Subject: Small walking robots for the public technical colleges

Dear design office,

We buy teaching equipment for the state's technical colleges by open tender. For courses and research on walking we need a small two-legged humanoid robot, 150 a year. It should sit in the middle of the market: price counts, but so do repairs over the years. We check each figure below on delivery.

Standing straight, it may be no taller than 800 mm, to fit our cupboards. With its battery it may weigh no more than 14 kg, so that one person can lift it. It needs six driven axes in each leg, four in each arm and two in the neck. Students work out the motion of legs and arms by hand, so please keep that geometry simple.

It must stand for long spells with both knees bent by 60 degrees, and balance on one leg. The hands need not grip, but each arm must hold 0.5 kg at full reach.

It works without a tether, indoors and in the dry. The supply is 21.6 V nominal, to suit our chargers, and the battery must change by hand without tools. The head must carry the stereo camera that our courses use: 124 mm wide, 30 mm high and 26 mm deep, with a 63 mm baseline, USB-C at the back and two M3 threads 40 mm apart underneath.

Beginners will program it, so it will fall. We need an emergency stop to IEC 60947-5-5 on its back, which cuts the motors' power without relying on software. Lying on its back must not press it.

College technicians do the repairs. They must be able to exchange any joint drive as a complete unit with hand tools, and we want few different spares on the shelf.

Kind regards,
Equipment procurement, Technical Colleges

The designer's answer:

**What the legs must hold**

I plan on 12 kg, plus 0.5 kg in each hand, so 13 kg. The legs have a thigh of 153 mm and a shin of 147 mm. With the knees bent by 60° and the hips over the ankles, each knee stands about 150 × sin 30° = 75 mm ahead of the load. It then holds 13 × 9.81 / 2 × 0.075 = 4.8 Nm for as long as the robot stands.

One leg is harder on the hip. About 9 kg hangs on the standing hip, centred at least 81 mm inside it: 9 × 9.81 × 0.081 = 7.2 Nm. The free leg makes up about 13 − 9 = 4 kg of that and hangs 162 mm out, which raises it to (5 × 0.081 + 4 × 0.162) × 9.81 = 10.3 Nm.

The foot limits the ankle's load, because the robot tips once its weight reaches the sole's edge. The sole reaches 115 mm ahead of the ankle and 37 mm to each side. That gives 13 × 9.81 × 0.115 = 14.7 Nm in pitch and 4.7 Nm in roll.

So a leg joint needs about 5 Nm steadily and about 15 Nm for short pushes. I set 5 Nm rated and 18 Nm peak.

**Axes that cross, for students with pencils**

The three hip axes meet in one point, as do the two ankle axes and the three shoulder axes. Leg and arm can then be solved in closed form.

Stacking the hip's roll drive under its pitch drive would be simpler to build. It would part the axes by 25 + 4 + 25 = 54 mm and spoil that solution. Instead the roll drive sits beside the pitch drive, in a saddle on its output. The two pitch drives stand back to back in the pelvis, 2 mm apart. Half the hip spacing is then 1 + 51 + 4 + 25 = 81 mm, as narrow as this row allows.

At the ankle, two motors in the shin with pushrods would make a lighter foot. They would also couple pitch and roll, which the students would have to untangle. I put the roll drive in the toe and the pitch drive at the ankle. The price is about 1.1 kg, by estimate, at the end of each leg.

**One joint drive in three sizes**

All 22 joints are square modules of one construction: 12 in the legs (50 × 50 × 51 mm), eight in the arms (44 × 44 × 45 mm) and two in the neck (35 × 35 × 41 mm). A single size would mean fewer spares. But leg motors and gears in arms and neck would add 8 × 60 g + 2 × 112 g = 0.70 kg, most of it high up. Some leg and arm modules also need a pin on their lid for a second bearing, so the shelf holds five complete units in three sizes. That is few enough.

A flat frameless motor drives two planetary stages. In the leg it gives 0.17 Nm rated and 0.6 Nm peak. One 6:1 stage would reach only 3.6 Nm. Two give 36:1, or 6.1 and 21.6 Nm before losses, which leaves 5 and 18 Nm. The arm has 36:1 too, for 2.4 and 8.3 Nm, and the neck 25:1 for 0.5 and 2 Nm.

A crossed-roller bearing carries each output and takes tilting loads by itself. Hip roll, knee, ankle, shoulder roll and elbow also get a small idler bearing on the far side, so that a fork holds the joint from both sides.

The controller needs the angle of both motor and output. A 2 mm spindle runs from the output through the hollow rotor shaft and carries a magnet to the driver board. Both encoders then sit on that one board.

**Arms and neck**

With 0.5 kg at full reach, the load alone asks 0.5 × 9.81 × 0.248 = 1.2 Nm of the shoulder. With the arm's own weight I estimate 2.1 Nm. Gears of 30.25:1 would miss that with 2 Nm rated. The leg's ratio of 36:1 gives 2 × 36 / 30.25 = 2.4 Nm and makes the arm a sixth slower. The hand is a plain rubber ball of 38 mm, since it need not grip.

Neck and head weigh about 0.45 kg by estimate. Even with all of that 80 mm from the pitch axis, the neck holds 0.35 Nm of its 0.5 Nm. The camera sets the head's width: 124 mm inside shells 136 mm wide.

**Brackets, shins and covers at 150 robots a year**

The brackets beside the outputs are milled from 7075 aluminium, mostly 4 to 6 mm thick. Housings, pelvis and base plate are 6061. There are 1,800 leg housings a year, but a die casting would still need every bearing seat machined, so they are milled from solid too. Plain sheets such as the deck and the bulkhead are laser-cut.

The shin is a drawn 6061 tube, 22 mm outside and 16 mm inside, with the ankle's lead in its bore. Through its screw holes the section modulus is about 610 mm³, so 18 Nm gives about 30 MPa. Threefold at the holes' edges, that nears 6061's fatigue strength of about 95 MPa, so the loads of walking have to be worked out.

Covers, battery guide and switch guard come in 21 shapes. That many injection moulds would never pay at 150 sets, so all of these are printed in PA12 powder with walls of about 2 mm and painted. Sole pads and hands are moulded rubber.

**Battery, stop and falls**

Twelve cells, six in series, give 21.6 V and 6 Ah, or 130 Wh. The pack slides into the belly from the front, onto a fixed plug. A finger through its pull loop lifts the latch and draws it out.

The stop switch opens the motor rail in hardware. It sits in the well of a guard that bears on the base plate's edge. At the button's middle the guard's rim stands 4.8 mm further out than the mushroom, so a flat floor meets the rim first.

**Leads that cross moving joints**

Power and a CAN pair run from module to module in five chains: two legs, two arms and the neck, fused at 15, 5 and 1 A. Every lead is held on both sides of the joint or joints that it crosses. With all motors at their rating the chains would draw 2 × 14.8 + 2 × 5 + 0.6 = 40 A. Pack and main fuse allow 30 A, so the controller caps the sum at 29 A.

**Building and exchanging**

Each module is built and calibrated on the bench. Feet, shins and thighs follow, and the ankle lead is dropped through the shin while both its ends are open. Then come pelvis, frame, arms and head, then the remaining leads, covers, handle and battery.

To exchange a module, a technician takes off the covers, unplugs its leads, cuts their ties and undoes the bracket screws. Idler bearings are bonded to their pins with a weak compound, so a forked joint also needs a small puller. Holes in the base plate reach the hip modules' upper screws with the torso left on.

**Check against the brief**

- Height: met, 712.5 mm against 800 mm (46 + 147 + 153 + 283.5 + 83).
- Mass: 12 kg by estimate against 14 kg; to be weighed.
- Axes: met, 22 as asked.
- Simple geometry: met; hip, ankle and shoulder axes each cross in a point.
- Long crouch at 60°: 4.8 Nm against 5 Nm rated. The margin is thin and the mass estimated, so the sum must be redone after weighing; motor temperature to be tested.
- Balance on one leg: missed for long stands, to be tested for short ones. It is within peak torque, but 10.3 Nm is above the hip's rating. The gait has to lean the body over the foot, which the modelled stride doesn't do yet, but the free leg alone still asks about 4 × 9.81 × 0.162 = 6.4 Nm, so long stands on one leg are not possible. Those would need a longer hip roll drive, rated for 12 Nm to leave a margin, which adds mass, a higher torso to clear it and a sixth kind of spare. Its length, and how far the torso must rise for it, have to be worked out.
- 0.5 kg at full reach: met by estimate, 2.1 Nm against 2.4 Nm rated; motor temperature to be tested.
- Supply and battery: met, 21.6 V, changed without tools.
- Camera: met; 124 × 30 × 26 mm fits, with a 63 mm baseline, USB-C at the back and two M3 screws 40 mm apart.
- Emergency stop: met for the cut without software and for lying on a flat floor; the latching switch is bought to IEC 60947-5-5. A hard fall is to be tested.
- Falls: not shown. The blow on gears, brackets and head has to be calculated, then tried.
- Joint exchange: hand tools and a puller; to be tried. Five kinds of complete drive, in three sizes.
- Price: not costed; drives, milling and printing still need pricing.

Some weak spots stay open. There are no brakes, so the robot sinks when the stop is pressed and someone should hold it. For that a webbing handle runs across the top of its back, which keeps the hand clear of the head and the folding joints. Its ends pass two slots in the back shell and are screwed to the side plates' rear arms. With 12 kg on it, each arm takes 12 × 9.81 / 2 = 59 N, 80 mm behind its post. On a section modulus of 83 mm³ that gives 59 × 80 / 83 = 57 MPa, about a fifth of what 6061 bears. The handle comes off before the back shell does. Whether the colleges can rely on a helping hand is a question for them; if not, hips, knees and ankles need brakes. No joint has a mechanical end stop; the controller keeps the ranges, but not once the stop has cut the power. The brackets must gain stops that protect leads and covers then. Past 90° of hip flexion the thigh clears the chest only when it is rolled out by 35°, so the controller must link both ranges. Several leads, such as the knee's, bend more tightly than is usual at the ends of travel and count as wear parts; their life is to be tested, and short-lived ones need wider loops. The joints have no boots, which suits dry rooms only.

The model that follows doesn't have the longer hip roll drive: for how long must the robot balance on one leg?

design.py (build123d, millimetres) builds the pieces and their assembly, and ends with product, the parts list, where each made piece names the folder of its shop programs. Its other words: bodies: what moves as one, the first standing still; joins: how the copies of a body hold; joints: a tree, each at 0 in the pose drawn; couples: gears, screws, belts and cables; order: each copy with the way it comes from, and how far; show: about six seconds of the product at work; limbs: a latch, tab or flap that bends as part of its piece; yearly: how many are made in a year; spec: the ratings, loads, sizes and flows of such a product; drives: what moves each axis; tools: tool points with their payload; balances: it walks, flies, swims or balances; harnesses: wires and cables with their ends, holds and runs, cut to length; tolerances: datums, sizes and fits that matter, by piece. Part 1 of 4:

FILE: design.py
"""Small bipedal humanoid with 22 axes: six in each leg, four in each arm, two in the neck."""
import functools
import math
from typing import NamedTuple

from build123d import *


# Links have x forward, y left and z up, with the origin on their joint. Limbs are given for the left side.
# A joint module has z along its output and x toward its sockets; a cheek has x away from its joint.
X, Y, Z, ORIGIN = Vector(1, 0, 0), Vector(0, 1, 0), Vector(0, 0, 1), Vector(0, 0, 0)
BOTH = (1, -1)

# Skeleton
HIP_Y, THIGH, SHIN, ANKLE_HEIGHT = 81, 153, 147, 46
SHOULDER_Y, SHOULDER_Z, UPPER_ARM, FOREARM = 147, 166, 118, 130
NECK_X, NECK_Z = 8, 283.5
AXES = {  # parent link, moving link, offset, direction, range, angle as drawn
    "hip pitch": ("torso", "hip", (0, HIP_Y, 0), -Y, (-60, 110), 13),  # past 90 the thigh clears the chest only when rolled out by 35
    "hip roll": ("hip", "thigh", (0, 0, 0), X, (-15, 60), -2),
    "thigh yaw": ("thigh", "knee fork", (0, 0, -THIGH), Z, (-60, 60), 0),
    "knee": ("knee fork", "shin", (0, 0, 0), Y, (0, 130), 36.5),
    "ankle pitch": ("shin", "ankle", (0, 0, -SHIN), -Y, (-45, 45), 23.5),
    "ankle roll": ("ankle", "foot", (0, 0, 0), X, (-25, 25), 2),
    "shoulder pitch": ("torso", "shoulder fork", (0, SHOULDER_Y, SHOULDER_Z), -Y, (-90, 180), 162),
    "shoulder roll": ("shoulder fork", "shoulder", (0, 0, 0), X, (-10, 120), 30),
    "arm yaw": ("shoulder", "upper arm", (0, 0, 0), -Z, (-90, 90), 85),
    "elbow": ("upper arm", "forearm", (0, 0, -UPPER_ARM), -Y, (0, 120), 23),
    "neck yaw": ("torso", "neck", (NECK_X, 0, NECK_Z), Z, (-80, 80), 0),
    "neck pitch": ("neck", "head", (0, 0, 0), Y, (-30, 60), 0),
}

# Shared by all joint modules
FRONT_COVER, ROLLER_WIDTH, FLANGE_COLLAR, GEAR_FLOOR, MOTOR_TOP, COIL_END = 2.5, 5, 1.5, 3, 1, 1.5
HUB_D, HUB_END, SHAFT_D, SHAFT_SEAT, SHAFT_BORE, SPINDLE_D = 12, -3.8, 5, 6.2, 3.4, 2
ROTOR_BEARING = (5, 9, 3)  # MR95ZZ; the pair is bonded under a light axial preload
BOARD, BOARD_GAP, LID_WALL, LID_SKIRT, PILOT_DEPTH, PIN_DEPTH, MAGNET = 1.6, 2.5, 1.6, 1.2, 2.5, 4, 1.5
ROTOR_MAGNET, ROTOR_SENSOR = (10, 16), 8.5  # ten poles like the motor, so it has no field on the axis; radius at which its sensor lies
OUTPUT_MAGNET, HOLDER_D, HOLDER_FLOOR, HOLDER_SHANK, HOLDER_NECK = 4, 5.4, 0.5, 2.5, 3.2
HOLDER_GAP, SHAFT_RELIEF, SPINDLE_VENT = 0.5, 4.4, 1.5  # the holder runs free of the rotor shaft; the spindle stops on a ledge round each vent
LID_LAP, LUG, LUG_PROUD, LUG_ANGLE, LUG_FOOT = 1.2, 2.5, 1, 20, 1.5  # skirt over the housing's pilot; half-round lugs that key ring gear and stator
LID_PLAY, LID_BAND = 0.05, 0.02  # between skirt and pilot, on each side; plus or minus on each of their faces
NUT_WALL, NUT_HEIGHT, NUT_PITCH, NUT_NOSE, NUT_PIN = 3, 3, 0.5, 1.8, 1.5  # ring nut on the output bearing's inner ring
DRIVER_DRILLS = (2.2, 1.2, 0.8)  # for screws, winding pins and thermistor pins
SOCKET_DEPTH = {"XT30": 13.1, "Nano-Fit": 10.4, "JST GH": 4.3}  # pins to mouth
SOCKET_PEGS = {"Nano-Fit": (3.22, 3.75, 1.7)}  # behind the mouth, beside the middle, hole
CAN_X, CAN_Y = 20, 3.6  # mouths of the two JST GH sockets that take a leg's CAN pair, between its XT30 plugs
PRESS, BOND, SLIP = 0.03, 0.02, 0.06  # interference over a knurl; play for retaining compound; play of what slides in and is screwed
LEAD_IN, PILOT_PLAY, DOWEL_PLAY, WALL, SEAM, GROMMET = 0.3, 0.02, 0.1, 2, 0.5, 9
LEG_GRIP, ARM_GRIP = 4.5, 3.5  # bores of the grommets that grip the leads
TIE_HOLE, TIE_SLOT, TIE_BASE = 3, (3, 1.6), 2  # for cable ties 2.5 wide; foot of a tie mount
LID_BAR, LID_TAB, LID_BOSS = 6, 6, (-7, 4)  # bar across an idler lid's notch; the arm's tab beyond it; place and height of the arm lid's tapped boss


class Module(NamedTuple):
    name: str
    width: float  # across the flats
    face: float  # centre to output face
    corner: float
    lid_pitch: float  # corner screws from the axis
    lid_screw: tuple  # diameter, length
    board_screw: tuple  # one of the driver's own two; None where the lid bears no load and clamps the driver
    screw: float  # in flanks and output
    across: float  # flank holes from the middle
    along: float
    thread: float  # their depth
    flange: float
    roller: float  # outside of the crossed-roller bearing
    bolt_circle: float
    pilot: float
    dowel: float
    dowels: int
    ring: float  # outside of the ring gear
    sun: float  # pitch diameters
    planet: float
    pin: float
    stator: float
    rotor: float
    stack: float
    spindle: float  # length of the output encoder's
    socket_x: float  # mouths of the two bus sockets
    socket_y: float
    socket_width: float
    plug: str
    idler: tuple  # bore, outside, width
    rated: float
    peak: float
    speed: float

    half = property(lambda m: m.width / 2)
    rear = property(lambda m: 1 - m.face)
    case_top = property(lambda m: m.face - 1 - FRONT_COVER)
    gear_top = property(lambda m: m.case_top - ROLLER_WIDTH - FLANGE_COLLAR)
    stack_end = property(lambda m: MOTOR_TOP - COIL_END - m.stack)
    case_end = property(lambda m: m.stack_end - COIL_END - BOARD_GAP)
    magnet_z = property(lambda m: m.case_end + 2)
    spindle_z = property(lambda m: m.magnet_z + MAGNET + HOLDER_FLOOR)
    shaft_end = property(lambda m: m.spindle_z + HOLDER_GAP)
    post = property(lambda m: m.lid_pitch - 3)  # inner faces of the lid's corner posts
    nut = property(lambda m: m.flange + 2 * NUT_WALL)
    orbit = property(lambda m: (m.sun + m.planet) / 2)
    stage = property(lambda m: 2 + 2 * m.planet / m.sun)
    cheek = property(lambda m: m.idler[2] + 1)
    outside = property(lambda m: m.face + m.cheek)


LEG = Module("Leg", width=50, face=26, corner=5, lid_pitch=20.5, lid_screw=(2.5, 16), board_screw=(12.5, 21), screw=3, across=16, along=10, thread=6,
             flange=30, roller=41, bolt_circle=23, pilot=12, dowel=3, dowels=3, ring=38, sun=6, planet=12, pin=4,
             stator=44, rotor=27, stack=10, spindle=32, socket_x=13.5, socket_y=12, socket_width=10, plug="XT30", idler=(10, 19, 5), rated=5, peak=18, speed=400)
ARM = Module("Arm", width=44, face=23, corner=5, lid_pitch=17.5, lid_screw=(2.5, 16), board_screw=(10.6, 18), screw=2.5, across=13.5, along=8, thread=5.8,
             flange=30, roller=41, bolt_circle=20, pilot=12, dowel=2, dowels=1, ring=37, sun=6, planet=12, pin=3,
             stator=38, rotor=23, stack=7, spindle=26, socket_x=9, socket_y=8, socket_width=11, plug="Nano-Fit", idler=(10, 15, 4), rated=2.4, peak=8.3, speed=430)
NECK = Module("Neck", width=35, face=21, corner=4, lid_pitch=13.5, lid_screw=(2, 14), board_screw=None, screw=2, across=10, along=5, thread=4.8,
              flange=20, roller=31, bolt_circle=14.5, pilot=8, dowel=2, dowels=1, ring=27, sun=4.8, planet=7.2, pin=2,
              stator=29, rotor=17, stack=6, spindle=22, socket_x=10, socket_y=5, socket_width=8.5, plug="JST GH", idler=(0, 0, 3), rated=0.5, peak=2, speed=285)

# Leg
SADDLE_WEB, SADDLE_EAR = 4, 3
CHEEK_SCREWS, CHEEK_DOWEL = (-7, 0, 7), 12.5  # across the root of a knee or shoulder cheek
THIGH_YAW_Z, THIGH_TOP, THIGH_SPLIT, THIGH_MOUTH = 70, 42, 101, 27
THIGH_SECTION = [(38, 14), (30, 28), (13, 35)]  # corners of one quarter
WELL_NOTCH = (1, 3.8, 4)  # opens each screw well of a thigh shell squarely toward the yaw module
YOKE_TOP, YOKE_UNDER, KNEE_THROAT, KNEE_TONGUE = 51.5, 43, 34, 24  # above the knee
HIP_COVER_R, HIP_COVER_END, HIP_COVER_OUT, HIP_CAP_OUT, HIP_EAR = 21, 48, 41, 35, 14
KNEE_CAP_FRONT, KNEE_CAP_TOP, GUARD_STEP = 38, 31, (0.6, 4.5)
TUBE_D, TUBE_BORE, SPIGOT_FLANGE, SPIGOT_LENGTH, SPIGOT_BORE = 22, 16, 7, 20, 9
ANKLE_FORK, ANKLE_FLANGE, TUBE_END, SOCKET_TOP, SOCKET_D = 35, 6, 50, 66, 28  # above the ankle
SOCKET_FOOT, SOCKET_FLANGE = ANKLE_FORK + ANKLE_FLANGE, (16.5, 24, 6)  # half length, half width, height
ANKLE_ROLL_X, CRADLE, HEEL_PLATE, HEEL_BOSS, BUTTRESS = 74, 5, 3.5, 10, 13.5
HEEL_FIN, HEEL_TIE, CRADLE_TIE, THIGH_TIE = (17, 25), 41, -8, (38, -55.5)  # where the ankle and thigh leads are tied
HEEL, TOE, FOOT_HALF, TOE_TOP, SOLE, PAD = -52, 115, 37, 35, 4, 4
SOLE_TOP, RIM, TOE_BACK = SOLE + PAD - ANKLE_HEIGHT, 5, 43

# Arm
SHOULDER_PITCH_Y, HUB_NECK, HUB_BLOCK, HUB_CABLE, YAW_LEAD_X = 49, 14, 8, 19.5, 17.5
CAP_TIE, SLEEVE_TIE = -6, (49, 27.5)  # where the yaw lead is tied
ARM_YAW_Z = ARM.half + SADDLE_WEB + ARM.face
ARM_COVER_R, ARM_COVER_OUT, SLEEVE_HALF, SLEEVE_TOP, SLEEVE_END, SLEEVE_FLANK = 22, 31, 24.5, 28.5, 76, 66
FOREARM_PLATE, FOREARM_SOCKET, SOCKET_BEVEL, ROD_D, BALL_D, BALL_SPIGOT = 5, 22, 1.5, 16, 38, 10

# Torso, above the hip axis
PELVIS_HALF, PELVIS_FRONT, PELVIS_LOW, PELVIS_LEDGE = 40, 33, -33, 2
PELVIS_TAPER = (7.5, 17)  # its lower corners give way to a lifted thigh that rolls inward
BASE_Z, PLATE, SHEET, BASE_HALF, BASE_FRONT, BASE_REAR = 43, 5, 2.5, 66, 83, -62
FLOOR_Z, DECK_Z = BASE_Z + PLATE, SHOULDER_Z - ARM.half - 3
SIDE_Y, BAY_REAR, BAY_FRONT, GIRDLE_TOP = 38, 5, 72, 205  # battery bay and shoulder girdle
PACK_HALF, BATTERY_HEIGHT, PACK_PLAY, FLARE = 35.9, 78, 0.3, 2  # 18650 cells lie across, three deep and four high, before 16 of socket and board
ROOF_Z, ROOF = FLOOR_Z + BATTERY_HEIGHT + PACK_PLAY, 2.4
LATCH_ROOT, LATCH_HALF, LATCH_BARB, LATCH_LIFT, LATCH_END = 40, 18, 2.5, 3, 99  # a tongue of the roof that hooks over the pack
PULL_LOOP = (14, 24, 3, 4)  # finger room, its width, bar, thickness; it stays inside the chest
PACK_TRAVEL, PACK_STOP, DOCK_RESERVE = 0.5, 10, 1.5  # pushed in, the pack meets the guide's shoulders before its plug bottoms
FOAM, FOAM_SQUEEZE, DOCK_Z, DOCK_CUPS = 5, 1.5, 108, 7  # behind the pack
PACK_REAR = BAY_REAR + FOAM - FOAM_SQUEEZE
XT60, XT60_PITCH, XT60_PIN, XT60_DEPTH = (8.2, 15.6), 7.2, 3.5, 8  # XT60 shroud and contacts
MAIN_BOARD, MAIN_HOLES, MAIN_BOARD_AT, FUSE_PEG, STANDOFF = (54, 80), (23, 36), (41, 95), (8.65, 24), 8
PACK_AMPS = 30  # of the pack, its dock, the XT60 pairs and the main fuse
BUS_PORTS = {  # socket on the bus board, its place, amps with every motor at its rating and a fifth of the input lost, fuse
    "left leg": ("J2", (-7, -24), 14.8, 15), "right leg": ("J3", (13, -24), 14.8, 15),
    "left arm": ("J4", (-18, 29), 5, 5), "right arm": ("J5", (12, 29), 5, 5), "neck": ("J6", (-3, 26), 0.6, 1)}
COMPUTER, COMPUTER_HOLES, COMPUTER_Z = (85, 56), (29, 24.5), 174  # Raspberry Pi hole pattern 58 x 49
PANEL_X, PANEL_HEIGHT, SWITCH_Y, SWITCH_Z = -58, 39, 17, 74
GUARD_HALF, GUARD_TOP, GUARD_JAW, GUARD_RIM = 42, 106, (14, 4), (-88, -80)  # the switch guard's rim leans, so that a fall meets its foot, behind the base plate
WELL_FLOOR, WELL_MOUTH, WELL_CORNER = (37, 23), (39, 29), 10  # half width and half height of its well
STOP_BUSH, STOP_HEAD, STOP_HEIGHT, STOP_DEPTH = 16, 30, 21, 19.5  # emergency stop for a 16 mm panel hole (IEC 60947-5-5)
HANDLE_X, HANDLE_OUT, HANDLE_Z, WEBBING = -54, -102, 215, (15, 2.5)  # rear ends of the side plates, on which the handle sits; its reach and middle; width and thickness
BAND_HALF, BAND_EDGE, SHELL_LOW, SHELL_WALL, ARMHOLE, ARMHOLE_FLOOR, HIP_ARCH = 46, 9, 41, 2, 81, 84, 51
BAND = [(74, 30), (103, 84, 100), (108, 128, 120), (92, 198, 55), (55, 229, 75), (0, 241, 130), (-72, 236, 40), (-74, 70, 100), (-66, 30)]
CHEST = {  # sections of one flank by y, as (x, z) from the top round the front
    36: [(-5, 221), (40, 208), (77, 180), (102, 138), (98, 86), (67, 26), (0, 4), (-58, 24), (-70, 90), (-70, 160), (-55, 207)],
    57: [(-3, 217), (36, 205), (70, 176), (91, 134), (87, 86), (59, 28), (0, 8), (-60, 27), (-69, 90), (-68, 160), (-51, 204)],
    74: [(-2, 214), (32, 203), (59, 172), (74, 131), (70, 88), (48, 40), (0, 20), (-55, 36), (-66, 92), (-64, 158), (-45, 201)],
    85: [(0, 212), (30, 202), (51, 171), (56, 136), (47, 103), (28, 76), (0, 62), (-34, 72), (-56, 106), (-58, 158), (-39, 199)],
    91: [(0, 211), (29, 201), (47, 170), (46, 144), (35, 121), (19, 106), (0, 101), (-24, 105), (-44, 126), (-51, 161), (-36, 197)],
    96: [(0, 209), (28, 199), (43, 170), (40, 150), (30, 135), (16, 126), (0, 123), (-19, 127), (-34, 140), (-43, 164), (-32, 195)],
}
BELLY = [(-47, 30), (47, 30), (45, 88, 60), (37, 136, 14), (-37, 136, 14), (-45, 88, 60)]  # battery opening as (y, z)
BELLY_LIP = [(85.5, 62), (92, 82), (96, 91), (104, 97), (104, 62)]  # as (x, z): the band ends blunt beside that opening
VENTS = [((80, 161), (58, 128)), ((82, 123), (60, 100))]

# Head, above the neck's pitch axis
HEAD = [(86, 65, 39, 81, 10), (60, 68, 28, 83, 17), (20, 65, 17, 83, 24), (-22, 55, 14, 77, 25), (-54, 46, 19, 64, 19), (-67, 39, 25, 55, 12)]  # x, half width, under, top, chin
HEAD_SPLIT, HEAD_FOOT, CAMERA_SHELF, CAMERA, CAMERA_FRONT, BASELINE, EYE = 66, 10, 41, (26, 124, 30), 83, 63, 19
CAMERA_Z, BEZEL_X = CAMERA_SHELF + 3 + CAMERA[2] / 2, 73


def seat(at, z, x):
    return Location(Plane(origin=at, x_dir=x, z_dir=z))


def point(place, p):
    return (place * Pos(*p)).position


def direction(place, v):
    return point(place, v) - place.position


# Screw patterns: each spot is the mouth of a tapped hole and the way out of it.
# Every screw goes in with medium-strength thread locker, which is no piece or join here
SUNK, CAP, BUTTON = "ISO10642", "ISO4762", "ISO7380"


class Fix(NamedTuple):
    head: str
    d: float
    length: int
    grip: float
    spots: list

    def at(self, place):
        return self._replace(spots=[(point(place, p), direction(place, out)) for p, out in self.spots])


def grid(xs, ys, zs, out):
    return [(Vector(x, y, z), out) for x in xs for y in ys for z in zs]


def pair(half, middle=0):
    return (middle + half, middle - half)


def round_about(radius, count, start=0):
    return [(radius * math.cos(a), radius * math.sin(a)) for a in (math.radians(start + 360 * k / count) for k in range(count))]


def output_fix(m, length, grip, head=SUNK):
    return Fix(head, m.screw, length, grip, [(Vector(x, y, m.face), Z) for x, y in round_about(m.bolt_circle / 2, 6, 30)])


def front_fix(m):
    return Fix(SUNK, m.lid_screw[0], 6, FRONT_COVER, grid(pair(m.lid_pitch), pair(m.lid_pitch), [m.case_top], Z))


def lid_fix(m):
    return Fix(SUNK, *m.lid_screw, m.case_end - m.rear, grid(pair(m.lid_pitch), pair(m.lid_pitch), [m.case_end], -Z))


def board_fix(m):
    x, y = m.board_screw
    return Fix(CAP, 2, 5, BOARD, [(Vector(k * x, -k * y, m.case_end), -Z) for k in BOTH])


def ear_fix(m):
    row = m.face + SADDLE_WEB + m.half - m.across
    return Fix(SUNK, m.screw, 6 if m is NECK else 8, 2.5 if m is NECK else SADDLE_EAR, [s for k in BOTH for s in grid([k * m.half], pair(m.along), [row], X * k)])


HIP_PITCH_Y = HIP_Y - LEG.half - SADDLE_WEB - LEG.face
NECK_YAW_Z = NECK_Z - NECK.half - SADDLE_WEB - NECK.face
HUB_REACH = SHOULDER_Y - SHOULDER_PITCH_Y - ARM.face - HUB_NECK
HIP_CHEEKS = [seat(ORIGIN, X * k, -Z) for k in BOTH]
LEG_CHEEKS = [seat(ORIGIN, Y * k, Z) for k in BOTH]
SHOULDER_CHEEKS = [seat(ORIGIN, -X * k, -Y) for k in BOTH]
ELBOW_CHEEKS = [seat((0, 0, -UPPER_ARM), -Y * k, Z) for k in BOTH]
YOKE_SEAT = seat((0, 0, THIGH - THIGH_YAW_Z), -Z, X)
CRADLE_SEAT = seat((ANKLE_ROLL_X, 0, 0), -X, -Z)
HEEL_SEAT = seat(ORIGIN, -X, -Z)
HUB_SEAT = seat((0, SHOULDER_PITCH_Y - SHOULDER_Y, 0), Y, Z)

PELVIS_UNDER_FIX = Fix(SUNK, 3, 10, 5, grid(pair(LEG.across), pair(LEG.along, HIP_PITCH_Y) + pair(LEG.along, -HIP_PITCH_Y), [-LEG.half], -Z))
PELVIS_OVER_FIX = Fix(CAP, 3, 10, 5, grid(pair(LEG.across), pair(HIP_PITCH_Y - LEG.along), [LEG.half], Z))
PELVIS_FIX = Fix(SUNK, 4, 12, PLATE - 0.5, grid((-17, 19), pair(32), [BASE_Z], Z))  # the heads lie below the floor that the pack slides on
HIP_CHEEK_FIX = Fix(SUNK, 3, 12, 7, grid(pair(LEG.along, THIGH_YAW_Z), pair(LEG.across), [LEG.half], Z))
HIP_COVER_FIX = Fix(BUTTON, 2.5, 12, 8, grid([21], pair(10), [LEG.outside], Z))
HIP_CAP_FIX = Fix(BUTTON, 3, 8, 3, [(Vector(LEG.across, k * LEG.half, LEG.along), Y * k) for k in BOTH])
THIGH_SHELL_FIX = Fix(BUTTON, 2.5, 8, 4, [s for k in BOTH for s in grid((54, 71), [k * 20], [28], Y * k)])
KNEE_CHEEK_FIX = Fix(SUNK, 3, 12, LEG.cheek, grid([47], CHEEK_SCREWS, [LEG.face], Z))
KNEE_COVER_FIX = Fix(BUTTON, 2.5, 6, 2, grid([19], pair(10), [LEG.outside], Z))
KNEE_NOSE_FIX = Fix(BUTTON, 2.5, 6, 2, [(Vector(24, k * 24, 47), Y * k) for k in BOTH])
KNEE_CAP_FIX = Fix(SUNK, 3, 10, 6, grid([-LEG.across], pair(LEG.along), [LEG.half], Z))
SPIGOT_FIX = Fix(SUNK, 3, 12, SPIGOT_FLANGE, grid(pair(LEG.across), pair(LEG.along), [-LEG.half], -Z))
TUBE_TOP_FIX = Fix(BUTTON, 2.5, 6, 3, [(Vector(k * TUBE_BORE / 2, 0, -42), X * k) for k in BOTH])
TUBE_END_FIX = Fix(BUTTON, 2.5, 6, 3, [(Vector(k * TUBE_D / 2, 0, 59), X * k) for k in BOTH])
ANKLE_FORK_FIX = Fix(SUNK, 3, 12, ANKLE_FLANGE, grid(pair(10), pair(LEG.face + LEG.cheek / 2), [ANKLE_FORK], Z))
SOCKET_FIX = Fix(SUNK, 3, 12, ANKLE_FLANGE, grid(pair(5.5), pair(8), [SOCKET_FOOT], -Z))
CRADLE_FIX = Fix(SUNK, 3, 10, CRADLE, grid(pair(LEG.across), pair(LEG.along), [-LEG.half], -Z))
HEEL_FIX = Fix(SUNK, 3, 8, HEEL_PLATE, grid(pair(LEG.across), pair(LEG.along), [LEG.half], Z))
UPRIGHT_FIX = Fix(SUNK, 3, 10, PLATE, grid(pair(LEG.across), pair(LEG.along), [LEG.half], Z))
SOLE_TOE_FIX = Fix(SUNK, 3, 10, SOLE, grid([-SOLE_TOP], pair(11), [LEG.half + PLATE / 2], X))
SOLE_HEEL_FIX = Fix(SUNK, 3, 10, SOLE, grid([-SOLE_TOP], pair(12), [LEG.half + HEEL_BOSS + 1 + LEG.cheek / 2], X))
UPRIGHT_SEATS = [seat((ANKLE_ROLL_X, 0, 0), Y * k, -Z) for k in BOTH]
TOE_COVER_FIX = Fix(SUNK, 3, 8, SOLE, grid([106], pair(14), [SOLE_TOP], -Z))
SHOULDER_CHEEK_FIX = Fix(SUNK, 2.5, 10, ARM.cheek, grid([HUB_REACH - HUB_BLOCK / 2], CHEEK_SCREWS, [ARM.face], Z))
ARM_COVER_FIX = Fix(BUTTON, 2.5, 6, 2, grid((16, 30), pair(10), [ARM.outside], Z))
SHOULDER_CAP_FIX = Fix(SUNK, 2.5, 10, 6.2, grid([ARM.half], pair(ARM.across), [ARM.along], X))
ELBOW_CHEEK_FIX = Fix(SUNK, 2.5, 10, 6, grid(pair(ARM.along, UPPER_ARM - ARM_YAW_Z), pair(ARM.across), [ARM.half], Z))
SLEEVE_FIX = Fix(BUTTON, 2.5, 6, 1.5, [(Vector(UPPER_ARM - ARM_YAW_Z - ARM.along, k * ARM.half, ARM.across), Y * k) for k in BOTH])
ELBOW_CAP_FIX = Fix(SUNK, 2.5, 8, 4, grid([-ARM.across], pair(ARM.along), [ARM.half], Z))
FOREARM_FIX = Fix(CAP, 2.5, 16, 11, grid(pair(ARM.across), pair(ARM.along), [-ARM.half], -Z))
ROD_FIX = Fix(SUNK, 2.5, 10, 6, [(Vector(0, k * ROD_D / 2, -38), Y * k) for k in BOTH])
SIDE_FIX = Fix(SUNK, 3, 12, PLATE, grid((14, 44, 64), pair(SIDE_Y + PLATE / 2), [FLOOR_Z], -Z))
BULKHEAD_FIX = Fix(BUTTON, 2.5, 8, SHEET, grid([BAY_REAR], pair(SIDE_Y + PLATE / 2), (66, 124), -X))
DECK_FIX = Fix(SUNK, 3, 10, 3, grid((9, 20), pair(SIDE_Y + PLATE / 2), [DECK_Z], Z))
SHOULDER_ROWS = pair(ARM.along, SHOULDER_PITCH_Y) + pair(ARM.along, -SHOULDER_PITCH_Y)
DECK_MODULE_FIX = Fix(BUTTON, 2.5, 8, 3, grid(pair(ARM.across), pair(SHOULDER_PITCH_Y + ARM.along), [DECK_Z + 3], -Z))
YOKE_PLATE_FIX = Fix(SUNK, 2.5, 8, 4, grid([ARM.half], pair(SHOULDER_PITCH_Y + ARM.along), pair(ARM.across, SHOULDER_Z), X))
POST_X = ARM.half + YOKE_PLATE_FIX.grip
POST_FIX = Fix(CAP, 3, 10, YOKE_PLATE_FIX.grip, grid([POST_X], pair(SIDE_Y + PLATE / 2), (GIRDLE_TOP - 12, GIRDLE_TOP - 4.5), -X))
COMPUTER_PLATE_FIX = Fix(BUTTON, 2.5, 6, SHEET, grid([-ARM.half], SHOULDER_ROWS, pair(ARM.across, SHOULDER_Z), -X))
NECK_FIX = Fix(SUNK, 2, 8, 4, grid([NECK_X + NECK.half], pair(NECK.across), pair(NECK.along, NECK_YAW_Z), X))
PANEL_FIX = Fix(BUTTON, 2.5, 6, SHEET, grid([PANEL_X + 16], pair(29), [FLOOR_Z], Z))
GUARD_FIX = Fix(BUTTON, 3, 8, GUARD_JAW[1], grid([BASE_REAR + 9], pair(34), [BASE_Z], -Z))
GUIDE_FIX = Fix(BUTTON, 2.5, 12, 5, grid([BAY_FRONT], pair(SIDE_Y + PLATE / 2), (64, 128), X))
DOCK_SEAT = seat((BAY_REAR - SHEET, 0, DOCK_Z), X, Y)
DOCK_FIX = Fix(BUTTON, 2.5, 5, 2.5, grid([0], pair(12.5), [0], -Z))
MAIN_BOARD_X, COMPUTER_X = BAY_REAR - STANDOFF, -ARM.half - STANDOFF
MAIN_BOARD_FIX = Fix(BUTTON, 2.5, 6, BOARD, grid(pair(MAIN_HOLES[0]), pair(MAIN_HOLES[1]), [0], Z))
MAIN_BOARD_SEATS = [seat((MAIN_BOARD_X, k * MAIN_BOARD_AT[0], MAIN_BOARD_AT[1]), -X, -Y) for k in BOTH]
COMPUTER_FIX = Fix(BUTTON, 2.5, 6, BOARD, grid(pair(COMPUTER_HOLES[0]), pair(COMPUTER_HOLES[1]), [0], Z))
COMPUTER_SEAT = seat((COMPUTER_X, 0, COMPUTER_Z), -X, -Y)
IMU_SEAT = Pos(11, 0, DECK_Z + 3)
IMU_FIX = Fix(BUTTON, 2.5, 5, 2, grid([0], pair(16), [0], Z))
CHEST_FIX, BACK_FIX = (Fix(BUTTON, 2.5, 8, 3, [(Vector(x, k * y, z), Y * k) for k in BOTH for x, y, z in spots]) for spots in (
    [(40, BASE_HALF, BASE_Z + PLATE / 2), (62, SIDE_Y + PLATE, 197)], [(-36, BASE_HALF, BASE_Z + PLATE / 2), (-36, SIDE_Y + PLATE, 223)]))
FLANK_FIX = Fix(BUTTON, 3, 8, 4, grid([0], pair(77), [63], -X))  # draws the two shells together
HANDLE_FIX = Fix(BUTTON, 3, 8, WEBBING[1], grid([HANDLE_X], pair(SIDE_Y + PLATE / 2), pair(4, HANDLE_Z), -X))
CAMERA_SHELF_FIX = Fix(BUTTON, 3, 8, 3, grid(pair(6), [NECK.outside - HEAD_FOOT / 2], [CAMERA_SHELF], Z))
CAMERA_FIX = Fix(BUTTON, 3, 8, 3, grid([CAMERA_FRONT - CAMERA[0] / 2], pair(20), [CAMERA_SHELF + 3], -Z))
JAW_FIX = Fix(BUTTON, 2.5, 5, 2, grid([60], pair(55), [CAMERA_SHELF], -Z) + grid([-32], pair(35), [CAMERA_SHELF], -Z))
CROWN_FIX = Fix(BUTTON, 2.5, 5, 2, grid([13], pair(54), [CAMERA_SHELF + 3], Z) + grid([-24], pair(45), [CAMERA_SHELF + 3], Z))


class Tie(NamedTuple):
    """A screwed tie mount: its screw, the mouth of the tapped hole, the way out of this, and the way that the lead runs."""
    screw: float
    link: str
    at: tuple
    out: Vector
    along: Vector


# On a housing they take the flank holes that the brackets leave free
TIES = {
    "pelvis": Tie(3, "torso", (-LEG.half, 8, 35), -X, -Z),
    "hip": Tie(3, "torso", (-LEG.half, HIP_PITCH_Y + LEG.along, LEG.across), -X, Y + Z * 0.8),
    "thigh": Tie(3, "thigh", (-LEG.outside, 0, -THIGH_YAW_Z - LEG.along), -X, -Z),
    "knee inlet": Tie(3, "shin", (-LEG.half, LEG.along, LEG.across), -X, Z - Y),
    "knee outlet": Tie(3, "shin", (-LEG.half, LEG.along, -LEG.across), -X, -Z - Y * 0.3),
    "foot": Tie(3, "foot", (ANKLE_ROLL_X + LEG.along, -LEG.across, -LEG.half), -Z, X),
    "shoulder inlet": Tie(2.5, "torso", (0, SHOULDER_PITCH_Y + ARM.rear, SHOULDER_Z + LID_BOSS[0]), -Y, Z + X * 0.4),
    "shoulder outlet": Tie(2.5, "torso", (ARM.across, SHOULDER_PITCH_Y + ARM.along, SHOULDER_Z + ARM.half), Z, Y + X * 0.6),
    "upper arm": Tie(2.5, "upper arm", (0, LID_BOSS[0], ARM.rear - ARM_YAW_Z), -Z, X + Y * 0.8),
    "forearm": Tie(2.5, "forearm", (ARM.half, -ARM.along, ARM.across), X, Z + Y * 0.8),
    "neck inlet": Tie(2.5, "torso", (-ARM.half, 5, COMPUTER_Z + 25), X, Z),
    "neck root": Tie(2, "torso", (NECK_X - NECK.half, NECK.across, NECK_YAW_Z + NECK.along), -X, Z),
    "neck": Tie(2, "neck", (-NECK.half, NECK.along, NECK.across), -X, Z - Y * 0.6),
    "camera plug": Tie(3, "torso", (-ARM.half - SHEET, 0, 236), -X, Z),
    "head": Tie(2.5, "head", (-11.5, 0, CAMERA_SHELF), -Z, X),
}
TIE_MOUNTS, TIE_HEIGHT = {3: "Tie mount", 2.5: "Arm tie mount", 2: "Neck tie mount"}, {3: 5.5, 2.5: 5, 2: 4.5}  # by screw; the lead's middle lies so high


def tie_fix(name, sides=(1,)):
    tie = TIES[name]
    x, y, z = tie.at
    return Fix(SUNK, tie.screw, 6, TIE_BASE, [(Vector(x, k * y, z), tie.out) for k in sides])


# ---------------------------------------------------------------- features
CUT, KEEP = Mode.SUBTRACT, Mode.INTERSECT


def outline(corners):
    """A sketch through (u, v) corners; a third number rounds that corner."""
    with BuildSketch() as sketch:
        Polygon(*[c[:2] for c in corners], align=None)
        for u, v, radius in (c for c in corners if len(c) == 3):
            fillet(sketch.vertices().sort_by_distance((u, v, 0))[0], radius)
    return sketch.sketch


def mirrored(half):
    """Corners on one side of the u axis, and their images on the other."""
    return half + [(u, -v, *r) for u, v, *r in reversed(half)]


def slab(u0, u1, v0, v1, radius=0):
    return outline([(u, v, radius) if radius else (u, v) for u, v in ((u0, v0), (u1, v0), (u1, v1), (u0, v1))])


def disc(d, at=(0, 0)):
    with BuildSketch() as sketch:
        with Locations(at):
            Circle(d / 2)
    return sketch.sketch


def tie_slot(at, turn=0):
    return Pos(*at) * Rot(Z=turn) * slab(*pair(-TIE_SLOT[0] / 2), *pair(-TIE_SLOT[1] / 2))


def lug(radius, half):
    """A round end about the origin that runs on through the corners of one half."""
    with BuildSketch() as sketch:
        with BuildLine():
            Polyline(*[c[:2] for c in mirrored([(0, radius), *half])])
            ThreePointArc((0, -radius), (-radius, 0), (0, radius))
        make_face()
        for u, v, r in (c for c in mirrored(half) if len(c) == 3):
            fillet(sketch.vertices().sort_by_distance((u, v, 0))[0], r)
    return sketch.sketch


def along_x(sketch, x0, x1, mode=Mode.ADD):
    return extrude(Plane.YZ.offset(x0) * sketch, x1 - x0, dir=X, mode=mode)


def along_y(sketch, y0, y1, mode=Mode.ADD):
    return extrude(Plane.XZ.offset(-y0) * sketch, y1 - y0, dir=Y, mode=mode)


def along_z(sketch, z0, z1, mode=Mode.ADD):
    return extrude(Plane.XY.offset(z0) * sketch, z1 - z0, dir=Z, mode=mode)


def turned(profile, mode=Mode.ADD):
    """A body of revolution about z through (radius, z) corners."""
    return revolve(Plane.XZ * outline(profile), Axis.Z, mode=mode)


def sleeve(bore, d, z0, z1):
    return turned([(bore / 2, z0), (d / 2, z0), (d / 2, z1), (bore / 2, z1)])


def bearing_seat(d, mouth, floor):
    inward = math.copysign(LEAD_IN, floor - mouth)
    turned([(0, mouth), (d / 2 + LEAD_IN, mouth), (d / 2, mouth + inward), (d / 2, floor), (0, floor)], CUT)


def spigot(d, root, tip):
    back = math.copysign(LEAD_IN, root - tip)
    turned([(0, root), (d / 2, root), (d / 2, tip + back), (d / 2 - LEAD_IN, tip), (0, tip)])


class Bore(NamedTuple):
    kind: str  # drill, flute (drilled before the seat that halves it), sink (with a countersink), flat (a counterbore), ream, ledge (reamed part way down a drilled hole) or tap
    d: float
    at: Vector
    out: Vector
    depth: float
    through: bool = True
    head: float = 0


CLEARANCE = {2: 2.4, 2.5: 2.9, 3: 3.4, 4: 4.5}
PITCH = {2: 0.4, 2.5: 0.45, 3: 0.5, 4: 0.7}
TAP_RUN_OUT, DRILL_POINT = 1.6, 0.19  # pitches of drilled hole under a blind thread; diameters of cone on a drill


def clearance(fix, recess=0):
    """The holes that a pattern's screws pass, counterbored by recess."""
    sunk = fix.head == SUNK
    holes = [Bore("sink" if sunk else "drill", CLEARANCE[fix.d], p + out * fix.grip, out, fix.grip, head=2.24 * fix.d * sunk) for p, out in fix.spots]
    return holes + [Bore("flat", 2 * fix.d + 0.5 * (fix.head == BUTTON), p + out * (fix.grip + recess), out, recess, False) for p, out in fix.spots if recess]


def tapped(fix, through=0):
    depth = through or round(fix.length - fix.grip + TAP_RUN_OUT * PITCH[fix.d], 1)
    return [Bore("tap", fix.d, p, out, depth, bool(through)) for p, out in fix.spots]


def output_holes(m, fix, thick):
    """Screw and dowel holes of a piece that lies on a module's output; the pilot centres it, and the dowels only clock it."""
    dowels = [Bore("ream", m.dowel + DOWEL_PLAY, Vector(x, y, m.face), -Z, thick if thick <= 6 else 5, thick <= 6) for x, y in round_about(m.bolt_circle / 2, m.dowels)]
    return clearance(fix, thick - fix.grip) + dowels


def root_dowels(m, fix):
    """Two dowels beside a drive cheek's row of screws take its torque in shear; each is given by its lower end."""
    return [Vector(fix.spots[0][0].X, y, m.face - PIN_DEPTH) for y in pair(CHEEK_DOWEL)]


def root_holes(m, fix, cheek=None):
    """Their holes through the cheek or, given the cheek's place on it, in the piece under it."""
    mouths = [p + Z * PIN_DEPTH for p in root_dowels(m, fix)]
    if cheek is None:
        return [Bore("ream", m.dowel + 0.05, p, -Z, m.cheek) for p in mouths]
    return [Bore("ream", m.dowel + BOND, point(cheek, p), direction(cheek, Z), PIN_DEPTH + 0.6, False) for p in mouths]


def drilled(part, holes):
    """Cuts the holes, and notes them and the undrilled blank on the piece for the machines."""
    blank, cutters = part.part, []
    for h in holes:
        r = h.d / 2
        wall = [(h.head / 2, 0), (r, r - h.head / 2), (r, -h.depth)] if h.head else [(r, 0), (r, -h.depth)]
        if h.kind == "tap" and not h.through:
            wall += [(r - PITCH[h.d] / 2, -h.depth), (r - PITCH[h.d] / 2, -h.depth - TAP_RUN_OUT * PITCH[h.d])]
        if h.kind == "flute":
            wall += [(r / 10, -h.depth - 0.9 * DRILL_POINT * h.d)]
        cutters.append(Plane(h.at, z_dir=h.out) * turned([(0, 0), *wall, (0, wall[-1][1])], Mode.PRIVATE))
    add(cutters, mode=CUT)
    piece = part.part
    piece.blank, piece.holes = blank, holes
    return piece


def bosses(fix, d, height=None):
    for p, out in fix.spots:
        extrude(Plane(p, z_dir=out) * disc(d), height or fix.grip, dir=out)


def on_side(fix, side):
    return fix._replace(spots=[s for s in fix.spots if s[0].Y * side > 0])


# ---------------------------------------------------------------- joint modules
def square(m, less=0):
    return slab(less - m.half, m.half - less, less - m.half, m.half - less, m.corner - less)


def ring_lugs(m):
    return round_about((m.ring - LUG) / 2 + LUG_PROUD, 4, LUG_ANGLE)


def stator_lug(m):
    return round_about((m.stator - LUG) / 2 + LUG_PROUD, 1, LUG_ANGLE)[0]


def make_housing(m):
    with BuildPart() as part:
        if m.board_screw:  # a square pilot centres the lid
            along_z(square(m), m.case_end + LID_LAP + 0.2, m.case_top)
            along_z(square(m, LID_SKIRT + LID_PLAY), m.case_end, m.case_top)
        else:
            along_z(square(m), m.case_end, m.case_top)
        bearing_seat(m.stator + BOND, m.case_end, MOTOR_TOP - COIL_END)
        along_z(disc(m.stator - 1.6), MOTOR_TOP - COIL_END, MOTOR_TOP, CUT)
        along_z(disc(HUB_D), HUB_END, MOTOR_TOP)
        bearing_seat(m.roller + BOND, m.case_top, m.case_top - ROLLER_WIDTH)
        bearing_seat(m.ring - PRESS, m.case_top - ROLLER_WIDTH, GEAR_FLOOR)
        bearing_seat(ROTOR_BEARING[1] + BOND, GEAR_FLOOR, GEAR_FLOOR - 2 * ROTOR_BEARING[2])
        along_z(disc(ROTOR_BEARING[1] - 1.2), HUB_END, GEAR_FLOOR, CUT)
        flank = Fix(SUNK, m.screw, 0, 0, grid([m.half], pair(m.across), pair(m.along), X))
        holes = [Bore("tap", m.screw, p, out, m.thread, False) for turn in range(0, 360, 90) for p, out in flank.at(Rot(Z=turn)).spots]
        holes += [Bore("flute", LUG, Vector(*at, m.case_top), Z, m.case_top - GEAR_FLOOR - LUG_FOOT + 0.5, False) for at in ring_lugs(m)]
        holes += [Bore("flute", LUG, Vector(*stator_lug(m), m.case_end), -Z, MOTOR_TOP - COIL_END - m.case_end + 0.3, False)]
        return drilled(part, holes + tapped(front_fix(m)) + tapped(lid_fix(m)) + (tapped(board_fix(m)) if m.board_screw else []))


def make_front_cover(m):
    """Holds the output bearing's outer ring; its narrow gap round the ring nut keeps the grease in."""
    with BuildPart() as part:
        along_z(square(m), m.case_top, m.case_top + FRONT_COVER)
        along_z(disc(m.nut + (0.6 if m is LEG else 0.4)), m.case_top, m.face, CUT)  # the leg's is cut by laser
        return drilled(part, clearance(front_fix(m)))


def make_bearing_nut(m):
    """Clamps the inner ring against the flange's collar; its nose touches that ring only, and a pin spanner turns it."""
    with BuildPart() as part:
        along_z(disc(m.nut), -NUT_HEIGHT, -2 * LEAD_IN)
        spigot(m.flange + 2 * NUT_NOSE, -2 * LEAD_IN, 0)
        bearing_seat(m.flange - BOND, 0, -NUT_HEIGHT)
        return drilled(part, [Bore("drill", NUT_PIN, Vector(*at, -NUT_HEIGHT), -Z, NUT_PIN, False) for at in round_about((m.flange + NUT_WALL) / 2, 4, 45)])


def make_magnet_holder():
    """Centres the output's magnet on the spindle. It is pushed on dry up to its floor, and a drop of wicking compound goes in by the vent before the magnet covers it."""
    shoulder = MAGNET + HOLDER_FLOOR
    with BuildPart() as part:
        along_z(disc(HOLDER_D), 0, shoulder)
        spigot(HOLDER_NECK, shoulder, shoulder + HOLDER_SHANK)
        along_z(disc(SPINDLE_D + BOND), shoulder, shoulder + HOLDER_SHANK, CUT)
        along_z(disc(SPINDLE_VENT), 0, shoulder, CUT)
        along_z(disc(OUTPUT_MAGNET + 0.1), 0, MAGNET, CUT)
    return part.part


def idler_pin(m, root, way):
    """Its shoulder stands back from the bearing, which finds its own place when the fork is screwed up."""
    shoulder = root + 0.7 * way
    along_z(disc(m.idler[0] + 1.8), *sorted((root, shoulder)))
    spigot(m.idler[0] - BOND, shoulder, root + way * (1 + m.idler[2]))


def make_lid(m, idler=False):
    """Its corner posts stand on the housing and its skirt fits over the pilot.
    The bus plugs lie in its notch, across which an idler lid has a bar. In the arm this bears a tab to tie the lead to, and the plain lid a boss for a tie mount.
    The neck's lid bears no load: its skirt stops short, and its posts clamp the driver."""
    inside, post, notch = m.half - LID_SKIRT, m.post, m.socket_y + m.socket_width / 2 + 0.5
    rim, feet = (m.case_end + LID_LAP, m.case_end) if m.board_screw else (m.case_end - 0.4, m.case_end - BOARD)
    room = [(m.half, post), (post, post, 2), (post, inside, 2.2), (-post, inside, 2.2), (-post, post, 2), (-inside, post, 2.2)]
    with BuildPart() as part:
        along_z(square(m), m.rear, rim)
        along_z(square(m, LID_SKIRT), feet, rim, CUT)
        along_z(outline(mirrored(room)), m.rear + LID_WALL, rim, CUT)
        along_z(slab(m.socket_x, m.half - LID_BAR if idler else m.half + 5, -notch, notch, 2.2), m.rear, rim, CUT)
        holes = [h._replace(depth=feet - m.rear) for h in clearance(lid_fix(m))]
        if idler:
            idler_pin(m, m.rear, -1)
        if m is ARM and idler:
            tab = [(m.half + LID_TAB, m.socket_y + 2, 2), (m.half, m.socket_y + 2, 2.2), (m.half, notch), (m.half - 2, notch)]
            along_z(outline(mirrored(tab)), m.rear, m.rear + LID_WALL)
            holes += [Bore("drill", TIE_HOLE, Vector(m.half + LID_TAB / 2, y, m.rear), -Z, LID_WALL) for y in pair(m.socket_y - 3.5)]
        elif m is ARM:
            x, high = LID_BOSS
            along_z(disc(6, (x, 0)), m.rear, m.rear + high)
            holes.append(Bore("tap", m.screw, Vector(x, 0, m.rear), -Z, high))
        return drilled(part, holes)


def planet_pins(m):
    return round_about(m.orbit, 3, 60)


def make_flange(m):
    """The output, and the carrier of the second planetary stage."""
    r, collar = (m.flange - BOND) / 2, m.gear_top + FLANGE_COLLAR
    with BuildPart() as part:
        turned([(0, m.gear_top), (r + 1.5, m.gear_top), (r + 1.5, collar), (r, collar), (r, m.face - LEAD_IN), (r - LEAD_IN, m.face), (0, m.face)])
        bearing_seat(m.pilot, m.face, m.face - PILOT_DEPTH)
        holes = tapped(output_fix(m, 5, 0))
        holes += [Bore("ream", m.dowel + BOND, Vector(x, y, m.face), Z, PIN_DEPTH + 0.6, False) for x, y in round_about(m.bolt_circle / 2, m.dowels)]
        holes += [Bore("ream", m.pin, Vector(x, y, m.gear_top), -Z, PIN_DEPTH + 0.6, False, m.pin + 2 * LEAD_IN) for x, y in planet_pins(m)]
        holes += [Bore("drill", SPINDLE_VENT, Z * m.gear_top, -Z, m.face - PILOT_DEPTH - m.gear_top),
                  Bore("ledge", SPINDLE_D + BOND, Z * m.gear_top, -Z, m.spindle_z + m.spindle - m.gear_top, False)]
        return drilled(part, holes)


def make_rotor_shaft(m):
    shoulder = GEAR_FLOOR - 2 * ROTOR_BEARING[2]
    with BuildPart() as part:
        spigot(SHAFT_D - BOND, shoulder, GEAR_FLOOR)
        spigot(SHAFT_SEAT - BOND, shoulder, m.shaft_end)
        along_z(disc(SHAFT_BORE), m.shaft_end, GEAR_FLOOR, CUT)
        along_z(disc(SHAFT_RELIEF), m.shaft_end, m.shaft_end + HOLDER_SHANK, CUT)
    return part.part


def winding_pins(m):
    radius = m.stator / 2 - 2.5
    return [(-radius * math.cos(a), radius * math.sin(a)) for a in map(math.radians, (-30, 0, 30))]


def thermistor_pins(m):
    """A pair on one tooth, as the driver sees them."""
    return [tuple(Vector(m.stator / 2 - 3, y).rotate(Axis.Z, 120 if m is LEG else 270))[:2] for y in pair(1.25)]


def make_stator(m):
    """Twelve wound teeth in a laminated yoke; its lug clocks the three winding pins and the thermistor's two to the driver."""
    top, bore, yoke = MOTOR_TOP - COIL_END, m.rotor / 2 + 0.3, m.stator / 2 - 2
    with BuildPart() as part:
        sleeve(2 * yoke, m.stator, m.stack_end, top)
        along_z(disc(LUG - BOND, stator_lug(m)), m.stack_end, top)
        with Locations((0, 0, top - m.stack / 2)), PolarLocations((bore + yoke + 0.5) / 2, 12):
            Box(yoke + 0.5 - bore, 0.45 * bore, m.stack + 2 * COIL_END - 0.6)
        for d, pins in ((0.8, winding_pins(m)), (0.4, thermistor_pins(m))):
            for x, y in pins:
                along_z(disc(d, (x, -y)), m.case_end - BOARD - 0.5, m.stack_end)
    return part.part


def make_rotor(m):
    """A magnet ring on a cup that reaches over the bearing hub; its steel nose backs the encoder's ring."""
    top, nose, back = MOTOR_TOP - COIL_END, m.magnet_z + MAGNET, ROTOR_MAGNET[1] / 2
    with BuildPart() as part:
        turned([(SHAFT_SEAT / 2, HUB_END - 0.4), (HUB_D / 2 + 0.6, HUB_END - 0.4), (HUB_D / 2 + 0.6, top), (m.rotor / 2, top),
                (m.rotor / 2, m.stack_end), (back, m.stack_end), (back, nose), (SHAFT_SEAT / 2, nose)])
    return part.part


def make_ring_gear(m):
    """Its lugs take the torque, hot or cold, and its rim stands under the output bearing's outer ring."""
    teeth = m.gear_top - 0.3
    with BuildPart() as part:
        sleeve(m.sun + 2 * m.planet, m.ring, GEAR_FLOOR, teeth)
        sleeve(m.flange + 5, m.ring, teeth, m.case_top - ROLLER_WIDTH - 0.2)
        for at in ring_lugs(m):
            along_z(disc(LUG - BOND, at), GEAR_FLOOR + LUG_FOOT, teeth)
    return part.part


def make_ring(bore, d, z0, z1):
    with BuildPart() as part:
        sleeve(bore, d, z0, z1)
    return part.part


def make_race(bore, d, width, outer):
    third = (d - bore) / 3
    return make_ring(bore + third + 0.1, d, 0, width) if outer else make_ring(bore, bore + third, 0, width)


def first_stage_top(m):
    return GEAR_FLOOR + round((m.gear_top - GEAR_FLOOR) * 0.3)


def make_sun(m):
    with BuildPart() as part:
        sleeve(SPINDLE_D + 0.4, SHAFT_BORE + PRESS, GEAR_FLOOR - 5, GEAR_FLOOR)
        sleeve(SPINDLE_D + 0.4, m.sun - 0.2, GEAR_FLOOR, first_stage_top(m) - 0.2)
    return part.part


def make_planet_train(m):
    """The first stage at its pitch circles: three planets on their carrier, which bears the second sun. It floats between its thrust washers."""
    carrier = first_stage_top(m)
    with BuildPart() as part:
        along_z(disc(2 * m.orbit + m.pin + 2), carrier, carrier + 1.5)
        along_z(disc(m.sun - 0.2), carrier, m.gear_top - 0.3)
        for pin in round_about(m.orbit, 3):
            along_z(disc(m.planet - 0.2, pin), GEAR_FLOOR + 0.3, carrier)
        along_z(disc(SPINDLE_D + 0.6), carrier, m.gear_top, CUT)
    return part.part


def make_output_planet(m):
    """A planet of the second stage, captive on the needle rollers of its pin; the pin is pressed into the flange up to its shoulder."""
    with BuildPart() as part:
        along_z(disc(m.planet - 0.2), first_stage_top(m) + 1.8, m.gear_top - 0.3)
        along_z(disc(m.pin + 2), m.gear_top - 0.3, m.gear_top)
        spigot(m.pin + PRESS, m.gear_top, m.gear_top + PIN_DEPTH)
    return part.part


def driver_outline(m):
    """Where the lid's posts stand on the housing, the corners are notched round them."""
    edge, notch = m.half - LID_SKIRT - 0.3, m.post - 0.3
    quarter = [(edge, notch, 2.2), (notch, notch, 1.5), (notch, edge, 2.2)]
    return outline(mirrored(quarter + [(-u, v, r) for u, v, r in reversed(quarter)])) if m.board_screw else square(m, LID_SKIRT + 0.3)


def driver_holes(m):
    return [(p.X, -p.Y) for p, _ in (board_fix if m.board_screw else lid_fix)(m).spots]


def make_driver(m):
    with BuildPart() as part:
        along_z(driver_outline(m), 0, BOARD)
        for d, places in zip(DRIVER_DRILLS, (driver_holes(m), winding_pins(m), thermistor_pins(m))):
            with Locations(*places):
                Hole(d / 2)
        if m.plug in SOCKET_PEGS:
            back, aside, d = SOCKET_PEGS[m.plug]
            with Locations(*[(m.socket_x - back, y) for k in BOTH for y in pair(aside, k * m.socket_y)]):
                Hole(d / 2)
    return part.part

def make_pin(d, length):
    with BuildPart() as part:
        turned([(0, 0), (0.4 * d, 0), (d / 2, d / 10), (d / 2, length - d / 10), (0.4 * d, length), (0, length)])
    return part.part


def make_screw(head, d, length):
    r = d / 2
    if head == SUNK:
        top, key, crown = 0, 0.62 * d, [(r, -0.62 * d), (1.12 * d, 0)]
    elif head == CAP:
        rim = {2: 1.9, 2.5: 2.25, 3: 2.75}[d]
        top, key, crown = d, d - 0.5, [(r, 0), (rim, 0), (rim, d)]
    else:
        rim = {2.5: 2.35, 3: 2.85}[d]
        top, key, crown = 0.55 * d, 0.62 * d, [(r, 0), (rim, 0), (rim, 0.3), (0.75 * rim, 0.38 * d), (0.42 * d, 0.55 * d)]
    with BuildPart() as part:
        turned([(0, -length), (r, -length), *crown, (0, top)])
        with BuildSketch(Plane.XY.offset(top)):
            RegularPolygon(key / 2, 6, major_radius=False)
        extrude(amount=-0.42 * d, mode=CUT)
    return part.part


# ---------------------------------------------------------------- saddles and cheeks
def saddle_fix(m):
    return output_fix(m, 8, SADDLE_WEB)


def cheek_fix(m):
    return output_fix(m, 10 if m is LEG else 8, m.cheek)


def pilot(m):
    spigot(m.pilot - PILOT_PLAY, m.face, m.face - PILOT_DEPTH + 0.5)


def make_saddle(m):
    """Lies on one module's output and holds the next module between its ears."""
    ears, web = ear_fix(m), m.face + SADDLE_WEB
    out, half = m.half + ears.grip, m.along + 6
    with BuildPart() as part:
        along_z(disc(48) if m is NECK else slab(-out, out, -half, half), m.face, web)
        for k in BOTH:
            along_z(slab(*sorted((k * (m.width + SLIP) / 2, k * out)), -half, half), web, ears.spots[0][0].Z + (14 if m is LEG else 5))
        pilot(m)
        return drilled(part, output_holes(m, saddle_fix(m), SADDLE_WEB) + clearance(ears))


def make_cheek(m, idler, half, holes, pad=None, windows=()):
    """One side of a fork. The drive cheek lies on the output; the idler cheek holds a bearing."""
    with BuildPart() as part:
        along_z(lug(m.flange / 2 + 1.5, half), m.half if pad else m.face, m.outside)
        if pad:
            along_z(slab(-m.half, pad, -m.half, m.half), m.half, m.face, CUT)
        for window in windows:
            along_z(window, m.half, m.outside, CUT)
        if idler:
            bearing_seat(m.idler[1] + BOND, m.face, m.face + m.idler[2])
            along_z(disc(m.idler[1] - 2), m.face, m.outside, CUT)
        else:
            pilot(m)
        return drilled(part, holes + ([] if idler else output_holes(m, cheek_fix(m), m.cheek)))


def make_hip_cheek(idler):
    holes = clearance(HIP_CHEEK_FIX) + tapped(HIP_COVER_FIX, LEG.cheek) + tapped(thigh_shell_fix(idler))
    holes += tapped(tie_fix("thigh").at(HIP_CHEEKS[1].inverse()), HIP_CHEEK_FIX.grip) if idler else []
    windows = [slab(60, 74 if idler else 80, -9, 9, 4), slab(45.5, 57, -LEG.post, LEG.post, 3.2) if idler else slab(28, 52, -8, 8, 4)]  # the idler's window passes the plugs
    return make_cheek(LEG, idler, [(24, 16.5, 20), (38, 20, 20), (86, 20, 3)], holes, THIGH_YAW_Z - LEG.half - 1, windows)


def thigh_shell_fix(rear):
    return THIGH_SHELL_FIX._replace(spots=THIGH_SHELL_FIX.spots[1::2]) if rear else THIGH_SHELL_FIX


def make_knee_cheek(idler):
    holes = clearance(KNEE_CHEEK_FIX) + tapped(KNEE_COVER_FIX, LEG.cheek) + ([] if idler else root_holes(LEG, KNEE_CHEEK_FIX))
    return make_cheek(LEG, idler, [(YOKE_TOP, 16.5, 1)], holes, windows=[slab(24, 39, -9, 9, 4)])


def make_ankle_cheek(idler):
    return make_cheek(LEG, idler, [(ANKLE_FORK, 16.5)], tapped(on_side(ANKLE_FORK_FIX, 1).at(LEG_CHEEKS[0].inverse())))


def make_shoulder_cheek(idler):
    holes = clearance(SHOULDER_CHEEK_FIX) + tapped(ARM_COVER_FIX, ARM.cheek) + ([] if idler else root_holes(ARM, SHOULDER_CHEEK_FIX))
    return make_cheek(ARM, idler, [(HUB_REACH, 16.5, 1)], holes, windows=[slab(35, 50, -10, 10, 4)])


def make_elbow_cheek(idler):
    top = UPPER_ARM - ARM_YAW_Z + ARM.along + 5
    windows = [slab(62, 78, -8, 8, 4), slab(38, 58.5, -13.5, 13.5, 3.5)]  # the leads pass here
    return make_cheek(ARM, idler, [(20, 16.5, 30), (34, 18, 30), (top, 18, 3)], clearance(ELBOW_CHEEK_FIX) + tapped(ARM_COVER_FIX, ARM.cheek), UPPER_ARM - ARM_YAW_Z - ARM.half - 1, windows)


def make_head_cheek():
    """Its foot reaches in over the pitch module and carries the camera cradle."""
    r = NECK.flange / 2 + 1.5
    with BuildPart() as part:
        along_z(lug(r, [(CAMERA_SHELF, r)]), NECK.face, NECK.outside)
        along_z(slab(CAMERA_SHELF - 8, CAMERA_SHELF, -r, r), NECK.outside - HEAD_FOOT, NECK.face)
        pilot(NECK)
        return drilled(part, output_holes(NECK, cheek_fix(NECK), NECK.cheek) + tapped(CAMERA_SHELF_FIX.at(LEG_CHEEKS[0].inverse())))


# ---------------------------------------------------------------- leg
YOKE_FIX = output_fix(LEG, 10, 6, CAP)


def make_knee_yoke():
    top, under = (THIGH - THIGH_YAW_Z - z for z in (YOKE_TOP, YOKE_UNDER))
    sides = [KNEE_CHEEK_FIX.at(c) for c in LEG_CHEEKS] + [KNEE_NOSE_FIX]
    with BuildPart() as part:
        along_z(disc(32), LEG.face, top)
        along_z(outline(mirrored([(28, 24, 1), (18.5, 24, 6), (15, LEG.face), (-17, LEG.face, 2)])), top, under)
        pilot(LEG)
        dowels = [h for c in LEG_CHEEKS for h in root_holes(LEG, KNEE_CHEEK_FIX, YOKE_SEAT.inverse() * c)]  # on both sides, for a left or a right leg
        return drilled(part, output_holes(LEG, YOKE_FIX, under - LEG.face) + dowels + [h for fix in sides for h in tapped(fix.at(YOKE_SEAT.inverse()))])


def make_shin_spigot():
    """Carries the shin tube under the knee module; the ankle lead runs through its groove and bore."""
    root = -LEG.half - SPIGOT_FLANGE
    with BuildPart() as part:
        along_z(slab(-21, 21, -15, 15, 4), root, -LEG.half)
        spigot(TUBE_BORE - 0.25, root, root - SPIGOT_LENGTH)
        along_z(slab(-30, 3, -3.5, 3.5, 3.2), root + 1.5, -LEG.half, CUT)
        bore = Bore("drill", SPIGOT_BORE, Vector(0, 0, -LEG.half), Z, SPIGOT_FLANGE + SPIGOT_LENGTH)
        return drilled(part, clearance(SPIGOT_FIX) + tapped(TUBE_TOP_FIX, 4) + [bore])
